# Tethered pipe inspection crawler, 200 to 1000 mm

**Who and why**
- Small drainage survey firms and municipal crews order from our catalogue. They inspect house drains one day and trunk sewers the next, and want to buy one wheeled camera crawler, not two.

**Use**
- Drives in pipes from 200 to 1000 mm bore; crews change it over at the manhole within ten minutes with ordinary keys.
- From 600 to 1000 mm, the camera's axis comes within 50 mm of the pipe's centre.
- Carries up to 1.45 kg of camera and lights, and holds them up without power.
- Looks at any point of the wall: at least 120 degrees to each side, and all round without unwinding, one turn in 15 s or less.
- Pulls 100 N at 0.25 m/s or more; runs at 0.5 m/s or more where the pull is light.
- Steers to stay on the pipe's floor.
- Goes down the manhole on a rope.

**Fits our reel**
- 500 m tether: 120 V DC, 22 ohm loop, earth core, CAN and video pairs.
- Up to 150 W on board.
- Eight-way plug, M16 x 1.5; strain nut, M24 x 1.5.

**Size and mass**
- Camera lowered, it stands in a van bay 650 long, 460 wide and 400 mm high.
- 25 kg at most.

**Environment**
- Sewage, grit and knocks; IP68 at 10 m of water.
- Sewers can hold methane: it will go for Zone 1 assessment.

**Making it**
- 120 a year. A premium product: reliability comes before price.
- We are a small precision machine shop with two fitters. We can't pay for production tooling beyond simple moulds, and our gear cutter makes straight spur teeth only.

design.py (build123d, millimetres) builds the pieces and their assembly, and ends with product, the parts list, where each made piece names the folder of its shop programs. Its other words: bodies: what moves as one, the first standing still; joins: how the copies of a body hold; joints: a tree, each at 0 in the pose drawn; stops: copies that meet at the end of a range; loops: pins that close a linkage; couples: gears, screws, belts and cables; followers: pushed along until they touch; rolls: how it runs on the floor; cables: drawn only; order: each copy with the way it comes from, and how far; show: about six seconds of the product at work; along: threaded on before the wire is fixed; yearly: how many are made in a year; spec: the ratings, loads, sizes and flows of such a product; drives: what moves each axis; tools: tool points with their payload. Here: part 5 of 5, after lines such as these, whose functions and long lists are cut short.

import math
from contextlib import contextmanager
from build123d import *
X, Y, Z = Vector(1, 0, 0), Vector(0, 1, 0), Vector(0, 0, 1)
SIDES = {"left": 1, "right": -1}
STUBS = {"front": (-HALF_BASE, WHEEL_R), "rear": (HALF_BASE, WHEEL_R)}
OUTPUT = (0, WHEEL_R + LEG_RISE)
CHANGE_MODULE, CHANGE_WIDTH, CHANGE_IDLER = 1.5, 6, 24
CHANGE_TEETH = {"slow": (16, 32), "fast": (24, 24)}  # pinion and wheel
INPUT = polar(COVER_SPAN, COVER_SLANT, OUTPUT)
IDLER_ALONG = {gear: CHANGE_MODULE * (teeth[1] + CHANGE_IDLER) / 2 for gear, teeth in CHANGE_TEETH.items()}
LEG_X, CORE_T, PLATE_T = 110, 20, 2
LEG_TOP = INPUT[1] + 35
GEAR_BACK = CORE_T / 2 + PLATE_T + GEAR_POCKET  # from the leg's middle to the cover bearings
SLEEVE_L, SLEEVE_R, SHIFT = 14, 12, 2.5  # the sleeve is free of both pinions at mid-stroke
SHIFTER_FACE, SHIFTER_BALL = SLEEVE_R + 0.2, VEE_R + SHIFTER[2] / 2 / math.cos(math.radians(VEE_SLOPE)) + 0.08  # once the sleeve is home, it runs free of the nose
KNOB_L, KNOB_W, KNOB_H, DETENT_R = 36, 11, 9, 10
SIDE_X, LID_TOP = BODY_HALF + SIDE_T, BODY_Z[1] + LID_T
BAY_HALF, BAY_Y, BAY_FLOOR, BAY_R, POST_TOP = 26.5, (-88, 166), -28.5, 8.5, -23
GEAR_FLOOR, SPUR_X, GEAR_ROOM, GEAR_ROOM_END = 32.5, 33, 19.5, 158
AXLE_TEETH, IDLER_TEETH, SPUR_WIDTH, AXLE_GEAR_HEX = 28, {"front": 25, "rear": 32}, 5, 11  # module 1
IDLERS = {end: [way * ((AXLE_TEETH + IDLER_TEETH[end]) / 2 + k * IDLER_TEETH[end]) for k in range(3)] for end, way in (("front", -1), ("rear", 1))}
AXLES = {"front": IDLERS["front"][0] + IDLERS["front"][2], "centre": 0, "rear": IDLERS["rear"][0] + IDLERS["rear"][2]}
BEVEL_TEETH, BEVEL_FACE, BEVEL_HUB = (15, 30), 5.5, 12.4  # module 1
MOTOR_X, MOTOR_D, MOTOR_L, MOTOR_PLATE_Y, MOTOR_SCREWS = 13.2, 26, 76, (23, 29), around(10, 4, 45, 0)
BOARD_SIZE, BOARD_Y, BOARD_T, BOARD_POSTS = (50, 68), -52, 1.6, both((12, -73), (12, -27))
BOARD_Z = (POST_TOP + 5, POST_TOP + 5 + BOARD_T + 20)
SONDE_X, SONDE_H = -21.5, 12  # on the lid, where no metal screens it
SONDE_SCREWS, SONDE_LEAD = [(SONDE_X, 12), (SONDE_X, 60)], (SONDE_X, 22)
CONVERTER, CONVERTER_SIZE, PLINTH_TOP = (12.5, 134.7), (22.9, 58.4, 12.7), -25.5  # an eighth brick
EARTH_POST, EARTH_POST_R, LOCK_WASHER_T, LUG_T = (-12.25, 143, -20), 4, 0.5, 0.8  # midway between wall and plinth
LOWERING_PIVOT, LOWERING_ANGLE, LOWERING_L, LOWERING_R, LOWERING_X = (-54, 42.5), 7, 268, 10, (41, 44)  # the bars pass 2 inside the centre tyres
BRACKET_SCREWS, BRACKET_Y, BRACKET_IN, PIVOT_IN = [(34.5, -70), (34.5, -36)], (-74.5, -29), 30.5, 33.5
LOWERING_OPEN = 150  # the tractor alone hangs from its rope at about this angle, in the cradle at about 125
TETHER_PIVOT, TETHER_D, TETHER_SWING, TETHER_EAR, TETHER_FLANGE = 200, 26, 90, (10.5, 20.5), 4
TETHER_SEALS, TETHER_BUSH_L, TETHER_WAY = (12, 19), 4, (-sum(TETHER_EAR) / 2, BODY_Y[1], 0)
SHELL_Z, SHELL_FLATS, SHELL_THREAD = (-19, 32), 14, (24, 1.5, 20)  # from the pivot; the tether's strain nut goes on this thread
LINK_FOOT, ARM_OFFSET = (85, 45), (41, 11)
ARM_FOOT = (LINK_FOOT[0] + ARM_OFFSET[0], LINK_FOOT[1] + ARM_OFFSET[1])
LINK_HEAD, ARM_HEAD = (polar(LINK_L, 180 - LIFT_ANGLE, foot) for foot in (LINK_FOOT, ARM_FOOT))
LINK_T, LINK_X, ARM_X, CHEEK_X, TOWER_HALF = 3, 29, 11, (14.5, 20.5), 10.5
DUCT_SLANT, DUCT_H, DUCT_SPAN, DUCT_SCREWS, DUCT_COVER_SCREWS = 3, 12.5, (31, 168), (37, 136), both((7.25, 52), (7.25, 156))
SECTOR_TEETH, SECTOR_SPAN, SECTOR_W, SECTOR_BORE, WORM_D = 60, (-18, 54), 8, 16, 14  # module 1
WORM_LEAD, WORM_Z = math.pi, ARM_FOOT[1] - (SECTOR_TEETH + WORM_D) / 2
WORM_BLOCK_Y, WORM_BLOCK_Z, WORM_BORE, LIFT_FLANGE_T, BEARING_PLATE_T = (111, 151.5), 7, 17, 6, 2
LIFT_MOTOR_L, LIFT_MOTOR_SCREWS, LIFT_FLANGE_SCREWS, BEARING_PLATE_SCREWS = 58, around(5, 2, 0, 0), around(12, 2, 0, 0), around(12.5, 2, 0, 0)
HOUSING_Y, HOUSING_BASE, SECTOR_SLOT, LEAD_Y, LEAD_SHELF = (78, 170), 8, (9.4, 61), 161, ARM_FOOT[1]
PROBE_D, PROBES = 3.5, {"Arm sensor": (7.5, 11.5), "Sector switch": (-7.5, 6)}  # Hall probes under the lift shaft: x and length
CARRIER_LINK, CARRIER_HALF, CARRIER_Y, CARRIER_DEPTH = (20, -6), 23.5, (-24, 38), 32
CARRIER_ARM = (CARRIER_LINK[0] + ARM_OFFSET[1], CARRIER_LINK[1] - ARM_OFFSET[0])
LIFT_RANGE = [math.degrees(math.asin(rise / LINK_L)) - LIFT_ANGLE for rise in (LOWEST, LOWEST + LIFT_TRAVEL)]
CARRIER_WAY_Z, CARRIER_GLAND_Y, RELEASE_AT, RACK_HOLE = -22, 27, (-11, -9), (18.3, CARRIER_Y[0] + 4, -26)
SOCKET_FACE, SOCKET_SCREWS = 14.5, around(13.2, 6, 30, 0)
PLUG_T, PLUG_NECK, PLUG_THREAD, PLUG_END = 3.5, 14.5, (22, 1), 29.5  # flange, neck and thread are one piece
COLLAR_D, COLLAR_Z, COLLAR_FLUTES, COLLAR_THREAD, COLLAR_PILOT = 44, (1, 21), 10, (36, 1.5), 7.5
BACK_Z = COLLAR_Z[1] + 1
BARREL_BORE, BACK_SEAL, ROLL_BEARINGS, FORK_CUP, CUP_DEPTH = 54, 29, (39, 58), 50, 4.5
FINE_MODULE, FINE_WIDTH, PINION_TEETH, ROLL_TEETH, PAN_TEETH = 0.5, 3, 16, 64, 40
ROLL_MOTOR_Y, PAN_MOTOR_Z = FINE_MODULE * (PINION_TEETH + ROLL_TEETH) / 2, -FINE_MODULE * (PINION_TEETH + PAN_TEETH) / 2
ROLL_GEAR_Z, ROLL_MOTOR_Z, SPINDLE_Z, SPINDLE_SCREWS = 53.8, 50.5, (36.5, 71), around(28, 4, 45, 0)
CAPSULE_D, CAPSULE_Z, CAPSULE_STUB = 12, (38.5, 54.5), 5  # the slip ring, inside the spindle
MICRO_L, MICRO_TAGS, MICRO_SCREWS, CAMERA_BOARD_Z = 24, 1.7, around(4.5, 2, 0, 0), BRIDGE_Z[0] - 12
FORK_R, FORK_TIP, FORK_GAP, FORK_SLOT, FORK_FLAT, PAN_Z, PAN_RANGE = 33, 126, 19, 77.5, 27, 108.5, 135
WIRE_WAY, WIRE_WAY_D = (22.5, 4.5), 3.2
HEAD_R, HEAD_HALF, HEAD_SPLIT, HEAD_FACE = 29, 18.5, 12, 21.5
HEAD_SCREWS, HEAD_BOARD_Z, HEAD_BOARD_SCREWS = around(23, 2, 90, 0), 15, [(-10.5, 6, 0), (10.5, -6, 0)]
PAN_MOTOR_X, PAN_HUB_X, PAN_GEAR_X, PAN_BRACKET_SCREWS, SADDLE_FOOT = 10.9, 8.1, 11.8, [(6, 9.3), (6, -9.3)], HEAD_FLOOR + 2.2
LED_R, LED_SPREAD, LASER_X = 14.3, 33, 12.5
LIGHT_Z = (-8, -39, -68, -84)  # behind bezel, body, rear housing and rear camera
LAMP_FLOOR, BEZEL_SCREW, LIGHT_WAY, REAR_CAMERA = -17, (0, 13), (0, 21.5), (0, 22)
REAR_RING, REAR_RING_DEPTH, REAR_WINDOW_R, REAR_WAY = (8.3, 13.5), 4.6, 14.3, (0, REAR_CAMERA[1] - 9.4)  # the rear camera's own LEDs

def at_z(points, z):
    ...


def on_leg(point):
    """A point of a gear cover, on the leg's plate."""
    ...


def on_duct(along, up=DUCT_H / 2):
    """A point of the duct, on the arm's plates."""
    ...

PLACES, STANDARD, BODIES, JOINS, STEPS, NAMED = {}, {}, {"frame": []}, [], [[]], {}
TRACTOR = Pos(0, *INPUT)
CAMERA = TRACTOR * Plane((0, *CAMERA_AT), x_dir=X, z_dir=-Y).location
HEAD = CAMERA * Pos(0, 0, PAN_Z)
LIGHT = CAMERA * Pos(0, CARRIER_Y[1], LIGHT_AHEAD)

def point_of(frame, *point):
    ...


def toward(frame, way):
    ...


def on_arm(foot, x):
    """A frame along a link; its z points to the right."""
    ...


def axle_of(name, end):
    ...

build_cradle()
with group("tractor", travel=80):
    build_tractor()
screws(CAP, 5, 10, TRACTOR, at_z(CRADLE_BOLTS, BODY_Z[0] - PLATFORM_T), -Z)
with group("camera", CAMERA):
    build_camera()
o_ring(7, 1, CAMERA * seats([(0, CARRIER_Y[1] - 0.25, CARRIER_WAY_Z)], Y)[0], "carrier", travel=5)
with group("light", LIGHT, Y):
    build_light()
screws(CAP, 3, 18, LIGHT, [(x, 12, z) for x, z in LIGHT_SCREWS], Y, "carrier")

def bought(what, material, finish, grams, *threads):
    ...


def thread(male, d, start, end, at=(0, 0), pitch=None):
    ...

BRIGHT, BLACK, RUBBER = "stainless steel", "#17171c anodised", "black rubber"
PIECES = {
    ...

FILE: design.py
    **{name: bought(f"O-ring {size}, NBR, laid in its groove", "rubber NBR", RUBBER, 1) for name, size in (
        ("Core seal", "323 x 1.5"), ("Cover seal", "97 x 1.5"), ("Side seal", "203 x 1.5"), ("Lid seal", "193 x 1.5"), ("Housing seal", "67 x 1.5"),
        ("Head seal", "39.5 x 1"), ("Light seal", "52 x 1"))},
    "Bar ring": bought("O-ring 13 x 2.5, NBR, stretched round the bar", "rubber NBR", RUBBER, 0.3),
    **{f"Standoff M{m}x{length}": bought(f"male-female hexagon standoff M{m} x {length} + {stud}, brass", "brass", "brass", m * length / 18, thread(True, m, 0, -stud),
                                        thread(False, m, length, length - min(length - 0.5, 7))) for m, length, stud in ((3, 5, 6), (3, 20, 5), (2, 12, 3))},
    "Gland": bought("cable gland M8 x 1.25, IP68, for 3 to 4 mm cable", "brass", "nickel", 5, thread(True, 8, 0, -5)),
    "Grommet": bought("cable sleeve for a 7 mm hole, bore 4, flange 9, NBR", "rubber NBR", RUBBER, 0.6),
    "Converter": bought("isolated DC/DC converter, eighth brick, 43 to 160 V in, 24 V 6.25 A out, baseplate cooled, potted with leads", "epoxy", "black plastic", 48),
    "Gap pad": bought("thermal pad 24 x 15 x 2, soft silicone gap filler, 3 W/m K, insulating, adhesive on one face", "silicone", "grey rubber", 2),
    "Fill valve": bought("nitrogen fill valve M8 with cap and seal", "stainless steel", BRIGHT, 7, thread(True, 8, 0, -5)),
    "Camera valve": bought("nitrogen fill valve M5 with cap and seal", "stainless steel", BRIGHT, 2, thread(True, 5, 0, -3.5)),
    "Release plug": bought("pressure release plug M8 with seal", "stainless steel", BRIGHT, 3, thread(True, 8, 0, -5)),
    "Tether socket": bought("circular panel plug M16 x 1.5, 8 shrouded pins, IP68, 150 V 3 A", "stainless steel", BRIGHT, 18, thread(True, 16, 0, -7, pitch=1.5)),
    "Socket insert": bought("keyed contact insert 16 mm, 7 sockets, 60 V 3 A", "PBT", "black plastic", 3),
    "Plug insert": bought("keyed contact insert 16 mm, 7 pins, 60 V 3 A", "PBT", "black plastic", 3),
    "Light socket": bought("vented contact insert 6 mm, 7 sockets, 30 V 2 A", "PEEK", "black plastic", 0.3),
    "Light plug": bought("vented contact insert 6 mm, 7 pins, 30 V 2 A", "PEEK", "black plastic", 0.3),
    **{f"Slip ring {part}": bought("capsule slip ring 12 x 16 mm, 10 ways, 1 A, AWG 30 leads", "ABS", "black plastic", grams) for part, grams in (("stator", 1), ("rotor", 4))},
    "Roll magnet": bought("ring magnet 12 x 6 x 2, magnetised across", "neodymium", "nickel", 1.3),
    "Pan magnet": bought("rod magnet 5 x 6, magnetised across", "neodymium", "nickel", 0.9),
    "Arm magnet": bought("rod magnet 4 x 12, magnetised along", "neodymium", "nickel", 1.1),
    "End magnet": bought("rod magnet 2 x 2, magnetised along", "neodymium", "nickel", 0.05),
    "Arm sensor": bought("linear Hall sensor, potted probe 3.5 x 11.5 with leads, 3.3 V 3 mA", "epoxy", "black plastic", 0.3),
    "Sector switch": bought("Hall switch with a north and a south output, on at 8 mT and off at 5, potted probe 3.5 x 6 with leads, 3.3 V 2 mA", "epoxy", "black plastic", 0.2),
    "Sonde": bought("potted sonde coil, 33 kHz, 512 Hz and 640 Hz, 24 V 0.5 W", "epoxy", "black plastic", 22, *[thread(False, 3, 0, 8, p) for p in SONDE_SCREWS]),
    "Imager": bought("colour camera module 14 mm with M8 lens, 75 degrees, 5 V 0.5 W", "ABS", "black plastic", 4, thread(True, 8, 0, -8, pitch=0.5)),
    "Laser": bought("laser diode module 4 x 8, 650 nm 1 mW, 5 V", "brass", "brass", 0.6),
    "Laser window": bought("sapphire window 6 x 1", "glass", "clear", 0.1),
    "Sapphire window": bought("sapphire window 14 x 1", "glass", "clear", 0.6),
    "LED lens": bought("total-reflection LED lens 7 mm, 45 degrees", "PC", "clear", 0.1),
    "Collimator": bought("LED collimator lens 20 mm, 25 degrees", "acrylic", "clear", 3.5),
}
PIECES["Pivot screw"]["threads"] = [thread(True, 6, PIVOT_IN + 0.1, LOWERING_X[0] - 1.6)]
PIECES["Arm pin"]["threads"] = [thread(True, 8, CHEEK_X[0], CHEEK_X[1] - 1.5, pitch=1)]
PIECES["Camera socket"]["threads"] = [thread(True, COLLAR_THREAD[0], 2, SOCKET_FACE, pitch=COLLAR_THREAD[1])]
PIECES["Collar"]["threads"] = [thread(False, COLLAR_THREAD[0], COLLAR_PILOT, SOCKET_FACE, pitch=COLLAR_THREAD[1])]
PIECES["Plug flange"]["threads"] = [thread(True, PLUG_THREAD[0], BACK_Z + 2, PLUG_END, pitch=PLUG_THREAD[1])]
PIECES["Camera back"]["threads"] = [thread(False, PLUG_THREAD[0], BACK_Z + 2.7, PLUG_END, pitch=PLUG_THREAD[1])]
PIECES["Tether shell"]["threads"] = [thread(True, SHELL_THREAD[0], SHELL_THREAD[2], SHELL_Z[1], pitch=SHELL_THREAD[1])]
PIECES["Carrier"]["threads"] = [{"male": False, "d": 8, "pitch": 1, "from": [side * CHEEK_X[0], *CARRIER_ARM], "to": [side * CHEEK_X[1], *CARRIER_ARM]}
                                for side in (1, -1)]
for hand, side in SIDES.items():
    PIECES[f"{hand.title()} bracket"]["threads"] = [{"male": False, "d": 6, "pitch": 1, "from": [side * PIVOT_IN, *LOWERING_PIVOT],
                                                     "to": [side * (LOWERING_X[0] - 0.1), *LOWERING_PIVOT]}]

JOINTS, STOPS, COUPLES, FOLLOWERS, DRIVES = [], [], [], [], []


def hinge(body, at, axis=(1, 0, 0), on="frame", name=None, **words):
    JOINTS.append({"name": name or body, "type": "hinge", "on": on, "moves": body, "at": at, "axis": list(axis), **words})


def geared(follows, drive, ratio, *between):
    COUPLES.append({"follows": follows, "drive": drive, "ratio": ratio, "between": list(between)})


for name, side in SIDES.items():
    of = lambda part: NAMED[f"{name} {part}"]
    output, drive = f"{name} output", f"{name} input"
    hinge(output, [side * LEG_X, *OUTPUT])
    hinge(drive, [side * LEG_X, *INPUT])
    hinge(f"{name} fast pinion", [side * (LEG_X + GEAR_BACK - 3), *INPUT])
    for end, stub in STUBS.items():
        hinge(f"{name} {end} wheel", [side * LEG_X, *stub])
    COUPLES += [{"follows": output, "drive": f"{name} front wheel", "between": [of("front driver"), of("front sprocket")], "belt": of("front chain")},
                {"follows": f"{name} rear wheel", "drive": output, "between": [of("rear sprocket"), of("rear driver")], "belt": of("rear chain")}]
    for gear, (pinion, wheel) in CHANGE_TEETH.items():
        between = f"{name} {gear} idler"
        hinge(between, [side * (LEG_X + (GEAR_BACK - 3) * (1 if gear == "fast" else -1)), *on_leg((IDLER_ALONG[gear], 0))])
        geared(between, output, -wheel / CHANGE_IDLER, NAMED[between], of(f"{gear} wheel"))
        geared(drive if gear == "slow" else f"{name} fast pinion", between, -CHANGE_IDLER / pinion, of(f"{gear} pinion"), NAMED[between])
    hinge(f"{name} selector", [side * LEG_X, INPUT[0], LEG_TOP], Z * side, range=[0, 180], holds_by=[of("ball"), of("knob")])
    STOPS += [{"joint": f"{name} selector", "at": at, "between": [of("spindle"), of("stop")]} for at in (0, 180)]
    JOINTS += [{"name": f"{name} sleeve", "type": "slide", "on": drive, "moves": f"{name} sleeve", "at": [side * LEG_X, *INPUT], "axis": [side, 0, 0],
                "range": [0, 2 * SHIFT]},
               {"name": f"{name} ball", "type": "slide", "on": "frame", "moves": f"{name} ball", "at": [side * LEG_X, INPUT[0] + DETENT_R, LEG_TOP],
                "axis": [0, 0, -1], "range": [0, 0.8]},
               {"name": f"{name} nose", "type": "slide", "on": f"{name} selector", "moves": f"{name} nose",
                "at": [side * (LEG_X - SHIFT), INPUT[0], INPUT[1] + SHIFTER_FACE], "axis": [0, 0, 1], "range": [0, 1.8]}]
    FOLLOWERS += [{"joint": f"{name} sleeve", "between": [of("sleeve"), of("nose")], "pushed": True},
                  {"joint": f"{name} nose", "between": [of("nose"), of("sleeve")], "toward": -1},
                  {"joint": f"{name} ball", "between": [of("ball"), of("knob")], "toward": -1}]
    for end, row in IDLERS.items():
        train = [(drive, of("centre gear"), AXLE_TEETH, 0),
                 *[(f"{name} {end} idler {k + 1}", of(f"{end} idler {k + 1}"), IDLER_TEETH[end], y) for k, y in enumerate(row)],
                 (axle_of(name, end), of(f"{end} gear"), AXLE_TEETH, AXLES[end])]
        for (driver, first, teeth, _), (body, second, mate, y) in zip(train, train[1:]):
            hinge(body, point_of(TRACTOR, side * (SPUR_X + SPUR_WIDTH / 2), y, 0))
            geared(body, driver, -teeth / mate, second, first)
    hinge(f"{name} motor", point_of(TRACTOR, side * MOTOR_X, MOTOR_PLATE_Y[1], 0), Y)
    geared(f"{name} motor", drive, -side * BEVEL_TEETH[1] / BEVEL_TEETH[0], of("bevel pinion"), of("bevel wheel"))
    DRIVES.append({"joint": f"{name} front wheel", "by": of("motor"), "rated": 6.5, "peak": 7, "speed": 165})  # in slow gear, 4:1 and 86 %; the current limit sets the peak
    hinge(f"{name} link", point_of(TRACTOR, side * LINK_X, *LINK_FOOT), -X)

AHEAD = toward(CAMERA, Z)
hinge("arm", point_of(TRACTOR, 0, *ARM_FOOT), -X, name="lift", range=LIFT_RANGE)
hinge("carrier", point_of(TRACTOR, 0, *ARM_HEAD), -X, "arm")
hinge("worm", point_of(TRACTOR, 0, ARM_FOOT[0], WORM_Z), Y)
hinge("fork", point_of(CAMERA, 0, 0, ROLL_BEARINGS[1]), AHEAD, "carrier", "rotate")
hinge("roll motor", point_of(CAMERA, 0, ROLL_MOTOR_Y, ROLL_MOTOR_Z), AHEAD, "carrier")
hinge("head", point_of(HEAD, 0, 0, 0), X, "fork", "pan", range=[-PAN_RANGE, PAN_RANGE])
hinge("pan motor", point_of(HEAD, PAN_MOTOR_X, 0, PAN_MOTOR_Z), X, "head")
hinge("lowering arm", point_of(TRACTOR, 0, *LOWERING_PIVOT), range=[0, LOWERING_OPEN - LOWERING_ANGLE], holds_by="hand")
hinge("tether", point_of(TRACTOR, 0, TETHER_PIVOT, 0), range=[0, TETHER_SWING], holds_by="load")
geared("worm", "lift", SECTOR_TEETH, NAMED["worm"], NAMED["sector"])
geared("roll motor", "rotate", -ROLL_TEETH / PINION_TEETH, NAMED["roll pinion"], NAMED["roll gear"])
geared("pan motor", "pan", PAN_TEETH / PINION_TEETH, NAMED["pan pinion"], NAMED["pan gear"])
DRIVES += [{"joint": "lift", "by": NAMED["lift motor"], "rated": 8, "peak": 12, "speed": 4.5},  # the worm holds it without power
           {"joint": "rotate", "by": NAMED["roll motor"], "rated": 0.6, "peak": 0.8, "speed": 30},
           {"joint": "pan", "by": NAMED["pan motor"], "rated": 0.4, "peak": 0.6, "speed": 48}]  # each peak is where its tolerance ring slips
STOPS += [{"joint": "lift", "at": LIFT_RANGE[0], "between": ["Carrier-1", "Body-1"]},
          {"joint": "lift", "at": LIFT_RANGE[1], "between": ["Arm plate-1", "Lift housing-1"]},
          *[{"joint": "lowering arm", "at": at, "between": ["Lowering bar-1", "Left bracket-1"]} for at in (0, LOWERING_OPEN - LOWERING_ANGLE)],
          *[{"joint": "tether", "at": at, "between": [NAMED["tether shell"], NAMED["tether stop"]]} for at in (0, TETHER_SWING)]]


def cable(d, *runs):
    """Runs are (body, frame, points)."""
    return {"d": d, "finish": RUBBER, "through": [[body, point_of(frame, *p)] for body, frame, points in runs for p in points]}


# Supply rails
#   120 V DC, 2 A, isolated from the mains and fused at the reel: through the tether plug and the hollow pivot to the converter. 500 m of tether have
#     22 ohm: at the peak of 115 W they carry 1.25 A and leave 93 V. The emergency stop is on the reel and cuts this rail, so it stops every drive;
#     the lift then rests on its worm. The tether's earth core ends in a ring lug on a post of its own in the body, over a toothed washer.
#   24 V, 3.7 A (4.3 A peak) of the converter's 6.25 A: to the drive board, behind a 5 A fuse and a surge diode, and on to the control board.
#   5 V, 1.7 A (2.1 A peak): 3 A step-down converter on the control board; on doubled cores of the camera lead to camera and light.
#     The drive board makes its own, for its Hall sensors and its controller.
#   Signals: CAN and the video each go up the tether as a twisted pair, with a signal ground; the control board drives both. Each CAN node has a resonator.
# Loads
#   Drive motors, 24 V, 1.6 A each, and their Hall sensors: two three-phase bridges on the drive board; one motor lead each. Shunt and comparator hold each
#     motor to 1.75 A, or 7 N m at its wheels: 127 N of pull in all, and a snagged tether lifts the front at 144 N. The tilt sensor also cuts the drives.
#     The bridges give their heat to the body, through a gap pad under the board.
#   Lift motor, 24 V, 0.2 A (held to 0.21 A: 0.63 N m, and 15 at the sector), and its encoder: H-bridge on the control board; lift leads.
#   Arm sensor and sector switch, 3.3 V, 5 mA: control board; probe leads. The sensor reads the arm's angle behind the tolerance ring, and ends its travel;
#     the switch stops the motor at each end of the sector, just past the arm's stops. If the two disagree after a knock, a run to the switch slips the arm
#     back into time against its stop.
#   Sonde coil, 24 V, 20 mA: transistor on the control board; sonde leads.
#   Rotate and pan motors, 5 V, 0.12 A (0.35 A peak) each: twin H-bridge on the camera board; pan through the slip ring.
#     Hall sensors on the camera and head boards read each angle absolutely, from a magnet behind its clutch.
#   Imager, two lasers and six LEDs, 5 V, 0.75 A: head board, through the slip ring and the right trunnion. The lenses put 55 % of the LEDs' 234 lm
#     into 45 degrees: about 11,000 lux at 150 mm.
#   Three lamp LEDs, four rear LEDs and the rear imager, 5 V, 0.6 A: lamp board; light lead, through the plug on the carrier.
#   Each gas room has its pressure sensor: on the control, camera and lamp boards. No axis has a brake, and there is no fan.
# Leads are threaded bare, and their contacts pushed into the plugs afterwards. Where they pass a pivot or a drilled way, they run in PTFE sleeving.
ARM, LOW_BOARD, HIGH_BOARD = on_arm(ARM_FOOT, 0), BOARD_Z[0] + BOARD_T + 5.5, BOARD_Z[1] + BOARD_T + 5.5
WAY, BRICK_TOP, CAMERA_PLUGS = (-WIRE_WAY[0], WIRE_WAY[1]), PLINTH_TOP + CONVERTER_SIZE[2], CAMERA_BOARD_Z - BOARD_T - 2.8
BEHIND_MOTORS = {1: [(10, 114, -2), (0, 117, -8), (-3, 108, -18), (0, 90, -19.5)], -1: [(-MOTOR_X, 116, -10), (-MOTOR_X, 104, -21)]}


def tether_cores(z, *inside):
    """From the tether plug through the right pin and its ear into the tractor."""
    x, tail, _ = TETHER_WAY
    pivot = [(-2.5, TETHER_PIVOT + 1.2), (-8, TETHER_PIVOT), (x + 2, TETHER_PIVOT - 1), (x, TETHER_PIVOT - 5), (x, TETHER_PIVOT - 12), (x, tail), (x, BAY_Y[1])]
    return cable(1.6, ("tether", TRACTOR, [(0, TETHER_PIVOT + SHELL_Z[1] - 7, z), (0, TETHER_PIVOT + 8, z)]), ("frame", TRACTOR, [*at_z(pivot, z), *inside]))


CABLES = [
    tether_cores(-0.9, (-12, 158, -3), (3, 154, -5), (10, 151, BRICK_TOP)),  # supply; the earth core leaves it inside the wall
    tether_cores(0.9, (-17, 158, 5), (-20, 140, 17), (-19, 100, 20), (-19, 26, 20), (-15, -10, 20), (-14, -45, 19), (-20, -58, HIGH_BOARD)),  # CAN and video
    cable(1.5, ("frame", TRACTOR, [(-15, BAY_Y[1] - 1, -1.5), (-13.5, 161.5, -5), (EARTH_POST[0], 161, -12),
                                   *[(EARTH_POST[0], EARTH_POST[1] + y, EARTH_POST[2] + LOCK_WASHER_T + LUG_T + 0.9) for y in (14, 9)]])),  # the earth core's end
    cable(3, ("frame", TRACTOR, [(9, CONVERTER[1] - CONVERTER_SIZE[1] / 2, -20), (7, 85, -23.5), (1, 45, -23), (0, 26, -22), (0, 10, -20), (0, -4, -14),
                                 (0, -13, LOW_BOARD - 1.5), (0, -19, LOW_BOARD - 1.5)])),  # 24 V lead
    *[cable(3, ("frame", TRACTOR, [(side * MOTOR_X, 105, 0), *BEHIND_MOTORS[side], (side * 8, 26, -22), (side * 6, 0, -19), (side * 6.5, -14, -7),
                                   (side * 7, -32, -2), (side * 16, side * 5 - 43, -5), (side * 21, side * 5 - 45, LOW_BOARD)]))
      for side in (1, -1)],  # motor leads
    *[cable(2, ("frame", TRACTOR, [(x, WORM_BLOCK_Y[0] - LIFT_FLANGE_T - LIFT_MOTOR_L, WORM_Z), (x, 26, 17), (x, -10, 18), (x, -20, 17), (x, -24, HIGH_BOARD)]))
      for x in (-3, 2)],  # lift leads: motor and encoder
    *[cable(1.2, ("frame", TRACTOR, [(x, ARM_FOOT[0], LID_TOP), (x, ARM_FOOT[0], 31), (1.4 * x, ARM_FOOT[0], 28.7), (2.1 * x, ARM_FOOT[0], 28.7), (2.5 * x, 121, 27),
                                     (2.4 * x, 100, 26), (1.8 * x, 70, 26), (12 + x / 5, 20, 26), (13 + x / 5, -45, 25), (19, -66 - x / 5, 20 + x / 5),
                                     (20.5, -71 - 0.4 * x, HIGH_BOARD)])) for x, _ in PROBES.values()],  # probe leads
    *[cable(1, ("frame", TRACTOR, [(SONDE_X + k, SONDE_LEAD[1], LID_TOP), (SONDE_X + k, SONDE_LEAD[1], 28), (SONDE_X + k, 12, 23), (SONDE_X + k, -25, 19),
                                   (-18.5, -36 - k, HIGH_BOARD)])) for k in (-0.8, 0.8)],  # sonde leads
    cable(2, ("frame", TRACTOR, [(0, -81, LOW_BOARD), (0, -85, -6), (0, -86.9, 0), (0, -86.9, 8), (0, -84, 16), (0, -81, HIGH_BOARD)])),  # between the boards
    cable(3.5, ("frame", TRACTOR, [(20, -48, HIGH_BOARD), (20, -38, 18), (20, -14, 20), (21, 26, 22), (21, 120, 21), (21, 150, 14), (12, 161, 11),
                                   *[(0, LEAD_Y, z) for z in (23, 40, LEAD_SHELF, 67)],
                                   (-10, 164, 79), (-24, 154, 82), (-23, 140, 82)]),  # this bow pays out as the arm comes down
          ("arm", ARM, [(16, 18, 4), *[(*on_duct(along, 7), 0) for along in (DUCT_SPAN[0] - 2, 45, 100, 155, DUCT_SPAN[1] + 2)], (192, 9, 0)]),  # camera lead
          ("carrier", CAMERA, [(0, CARRIER_GLAND_Y, z) for z in (-44, -34, CARRIER_WAY_Z - 2)])),
    cable(1, ("carrier", CAMERA, [(0, CARRIER_GLAND_Y - 0.7, CARRIER_WAY_Z - 4), (0, 22, CARRIER_WAY_Z), (0, 10, CARRIER_WAY_Z), (0, 1, -14),
                                  (0, 0, SOCKET_FACE - 10)])),  # its cores, to the camera's socket
    cable(1, ("carrier", CAMERA, [(0, CARRIER_GLAND_Y + 0.7, CARRIER_WAY_Z - 4), (1.8, CARRIER_Y[1] - 6, CARRIER_WAY_Z)])),  # and to the light's
    cable(1, ("carrier", LIGHT, [(1.8, 6, -31), (0, 17, -31), (0, LIGHT_WAY[1], -26), (*LIGHT_WAY, LAMP_FLOOR)])),  # light lead
    cable(1, ("carrier", LIGHT, [(1.5, LIGHT_WAY[1], LAMP_FLOOR), (1.5, LIGHT_WAY[1], -38), (*REAR_CAMERA, LIGHT_Z[3] + 19.1)])),  # rear imager
    cable(1, ("carrier", LIGHT, [(-1.5, LIGHT_WAY[1], LAMP_FLOOR), (-1.5, LIGHT_WAY[1], -38), (0, 14, -52), (*REAR_WAY, -64),
                                 (*REAR_WAY, LIGHT_Z[3] + REAR_RING_DEPTH)])),  # rear LEDs
    cable(1.2, ("carrier", CAMERA, [(0, 0, SOCKET_FACE + 9), (0, -1, 28), (0, -6, 30.6), (0, -12, 30.6), (0, -16, CAMERA_PLUGS)])),  # plug to camera board
    cable(1, ("carrier", CAMERA, [(3.5, ROLL_MOTOR_Y, ROLL_MOTOR_Z - MICRO_L - 1), (8, 18, 25.8), (13, 13, 27.5), (14, 9, CAMERA_PLUGS)])),  # rotate motor
    cable(1.2, ("carrier", CAMERA, [(0, 0, CAMERA_BOARD_Z - BOARD_T - 0.5), (-1, 0.5, 31.6), (-5, 2.5, 30.6), (-11, 5.5, 30.6), (-14, 7, CAMERA_PLUGS)])),  # to the slip ring
    cable(2.3, ("fork", CAMERA, [(0, 0, CAPSULE_Z[1]), (0, 0, 66), (-2.5, 0.5, 71.3), (-8, 1.6, 73), (-17, 3.4, 73.2), (-21.2, 4.2, 74.3), (*WAY, 78), (*WAY, 88),
                                 (*WAY, PAN_Z - 11), (WAY[0], 2.5, PAN_Z - 5), (-17, 0, PAN_Z), (-12, 0, PAN_Z)]),
          ("head", HEAD, [(-9, -2.5, 2), (-6.5, -8, 6.5), (-1, -9.3, HEAD_BOARD_Z - 2.8)])),  # from the slip ring to the head board
    cable(0.8, ("head", HEAD, [(PAN_MOTOR_X - MICRO_L - 1, 3.5, PAN_MOTOR_Z), (-13.5, 7.5, -12), (-9, 10.5, -6), (-2, 11, 4),
                               (2.5, 9.3, HEAD_BOARD_Z - 2.8)])),  # pan motor
    cable(0.8, ("head", HEAD, [(-2, 4, HEAD_FACE - 19.6), (-2, 7, 0), (-2.5, 9, 4), (-2.5, 9.3, HEAD_BOARD_Z - 2.8)])),  # imager
    *[cable(0.6, ("head", HEAD, [(side * LASER_X, pole * 0.8, HEAD_FACE - 9), (side * 11, pole * 1.5, 11), (side * 8.3, pole * 2, 12),
                                 (side * 7, pole * 2, HEAD_BOARD_Z - 0.3)]))
      for side in (1, -1) for pole in (1, -1)],  # lasers
]

product = {
    "name": "Pipe inspection crawler in its large-pipe cradle",
    "yearly": 120,
    "pieces": PIECES,
    "bodies": BODIES,
    "joins": JOINS,
    "joints": JOINTS,
    "stops": STOPS,
    "loops": [{"between": [f"{name} link", "carrier"], "at": point_of(TRACTOR, side * LINK_X, *LINK_HEAD), "axis": [1, 0, 0]} for name, side in SIDES.items()],
    "couples": COUPLES,
    "followers": FOLLOWERS,
    "drives": DRIVES,
    "tools": [{"on": "Camera socket-1", "at": point_of(CAMERA, 0, 0, SOCKET_FACE), "payload_kg": 1.45}],
    "rolls": {"along": [0, -1, 0], "wheels": [[f"{name} {end} wheel", NAMED[f"{name} {end} wheel"]] for name in SIDES for end in STUBS]},
    "cables": CABLES,
    "order": STEPS[0],
    "show": [{"move": {"lift": -30}, "seconds": 1}, {"light": True, "seconds": 0.3}, {"move": {"roll": 350, "lift": 0}, "seconds": 2},
             {"move": {"pan": 90}, "seconds": 0.8},
             {"move": {"rotate": 360}, "seconds": 2}, {"move": {"pan": -60}, "seconds": 0.8}, {"move": {"pan": 0}, "seconds": 0.5}],
    "spec": {"grams": 20900, "volts": 120, "watts": 150, "ip": 68},
}
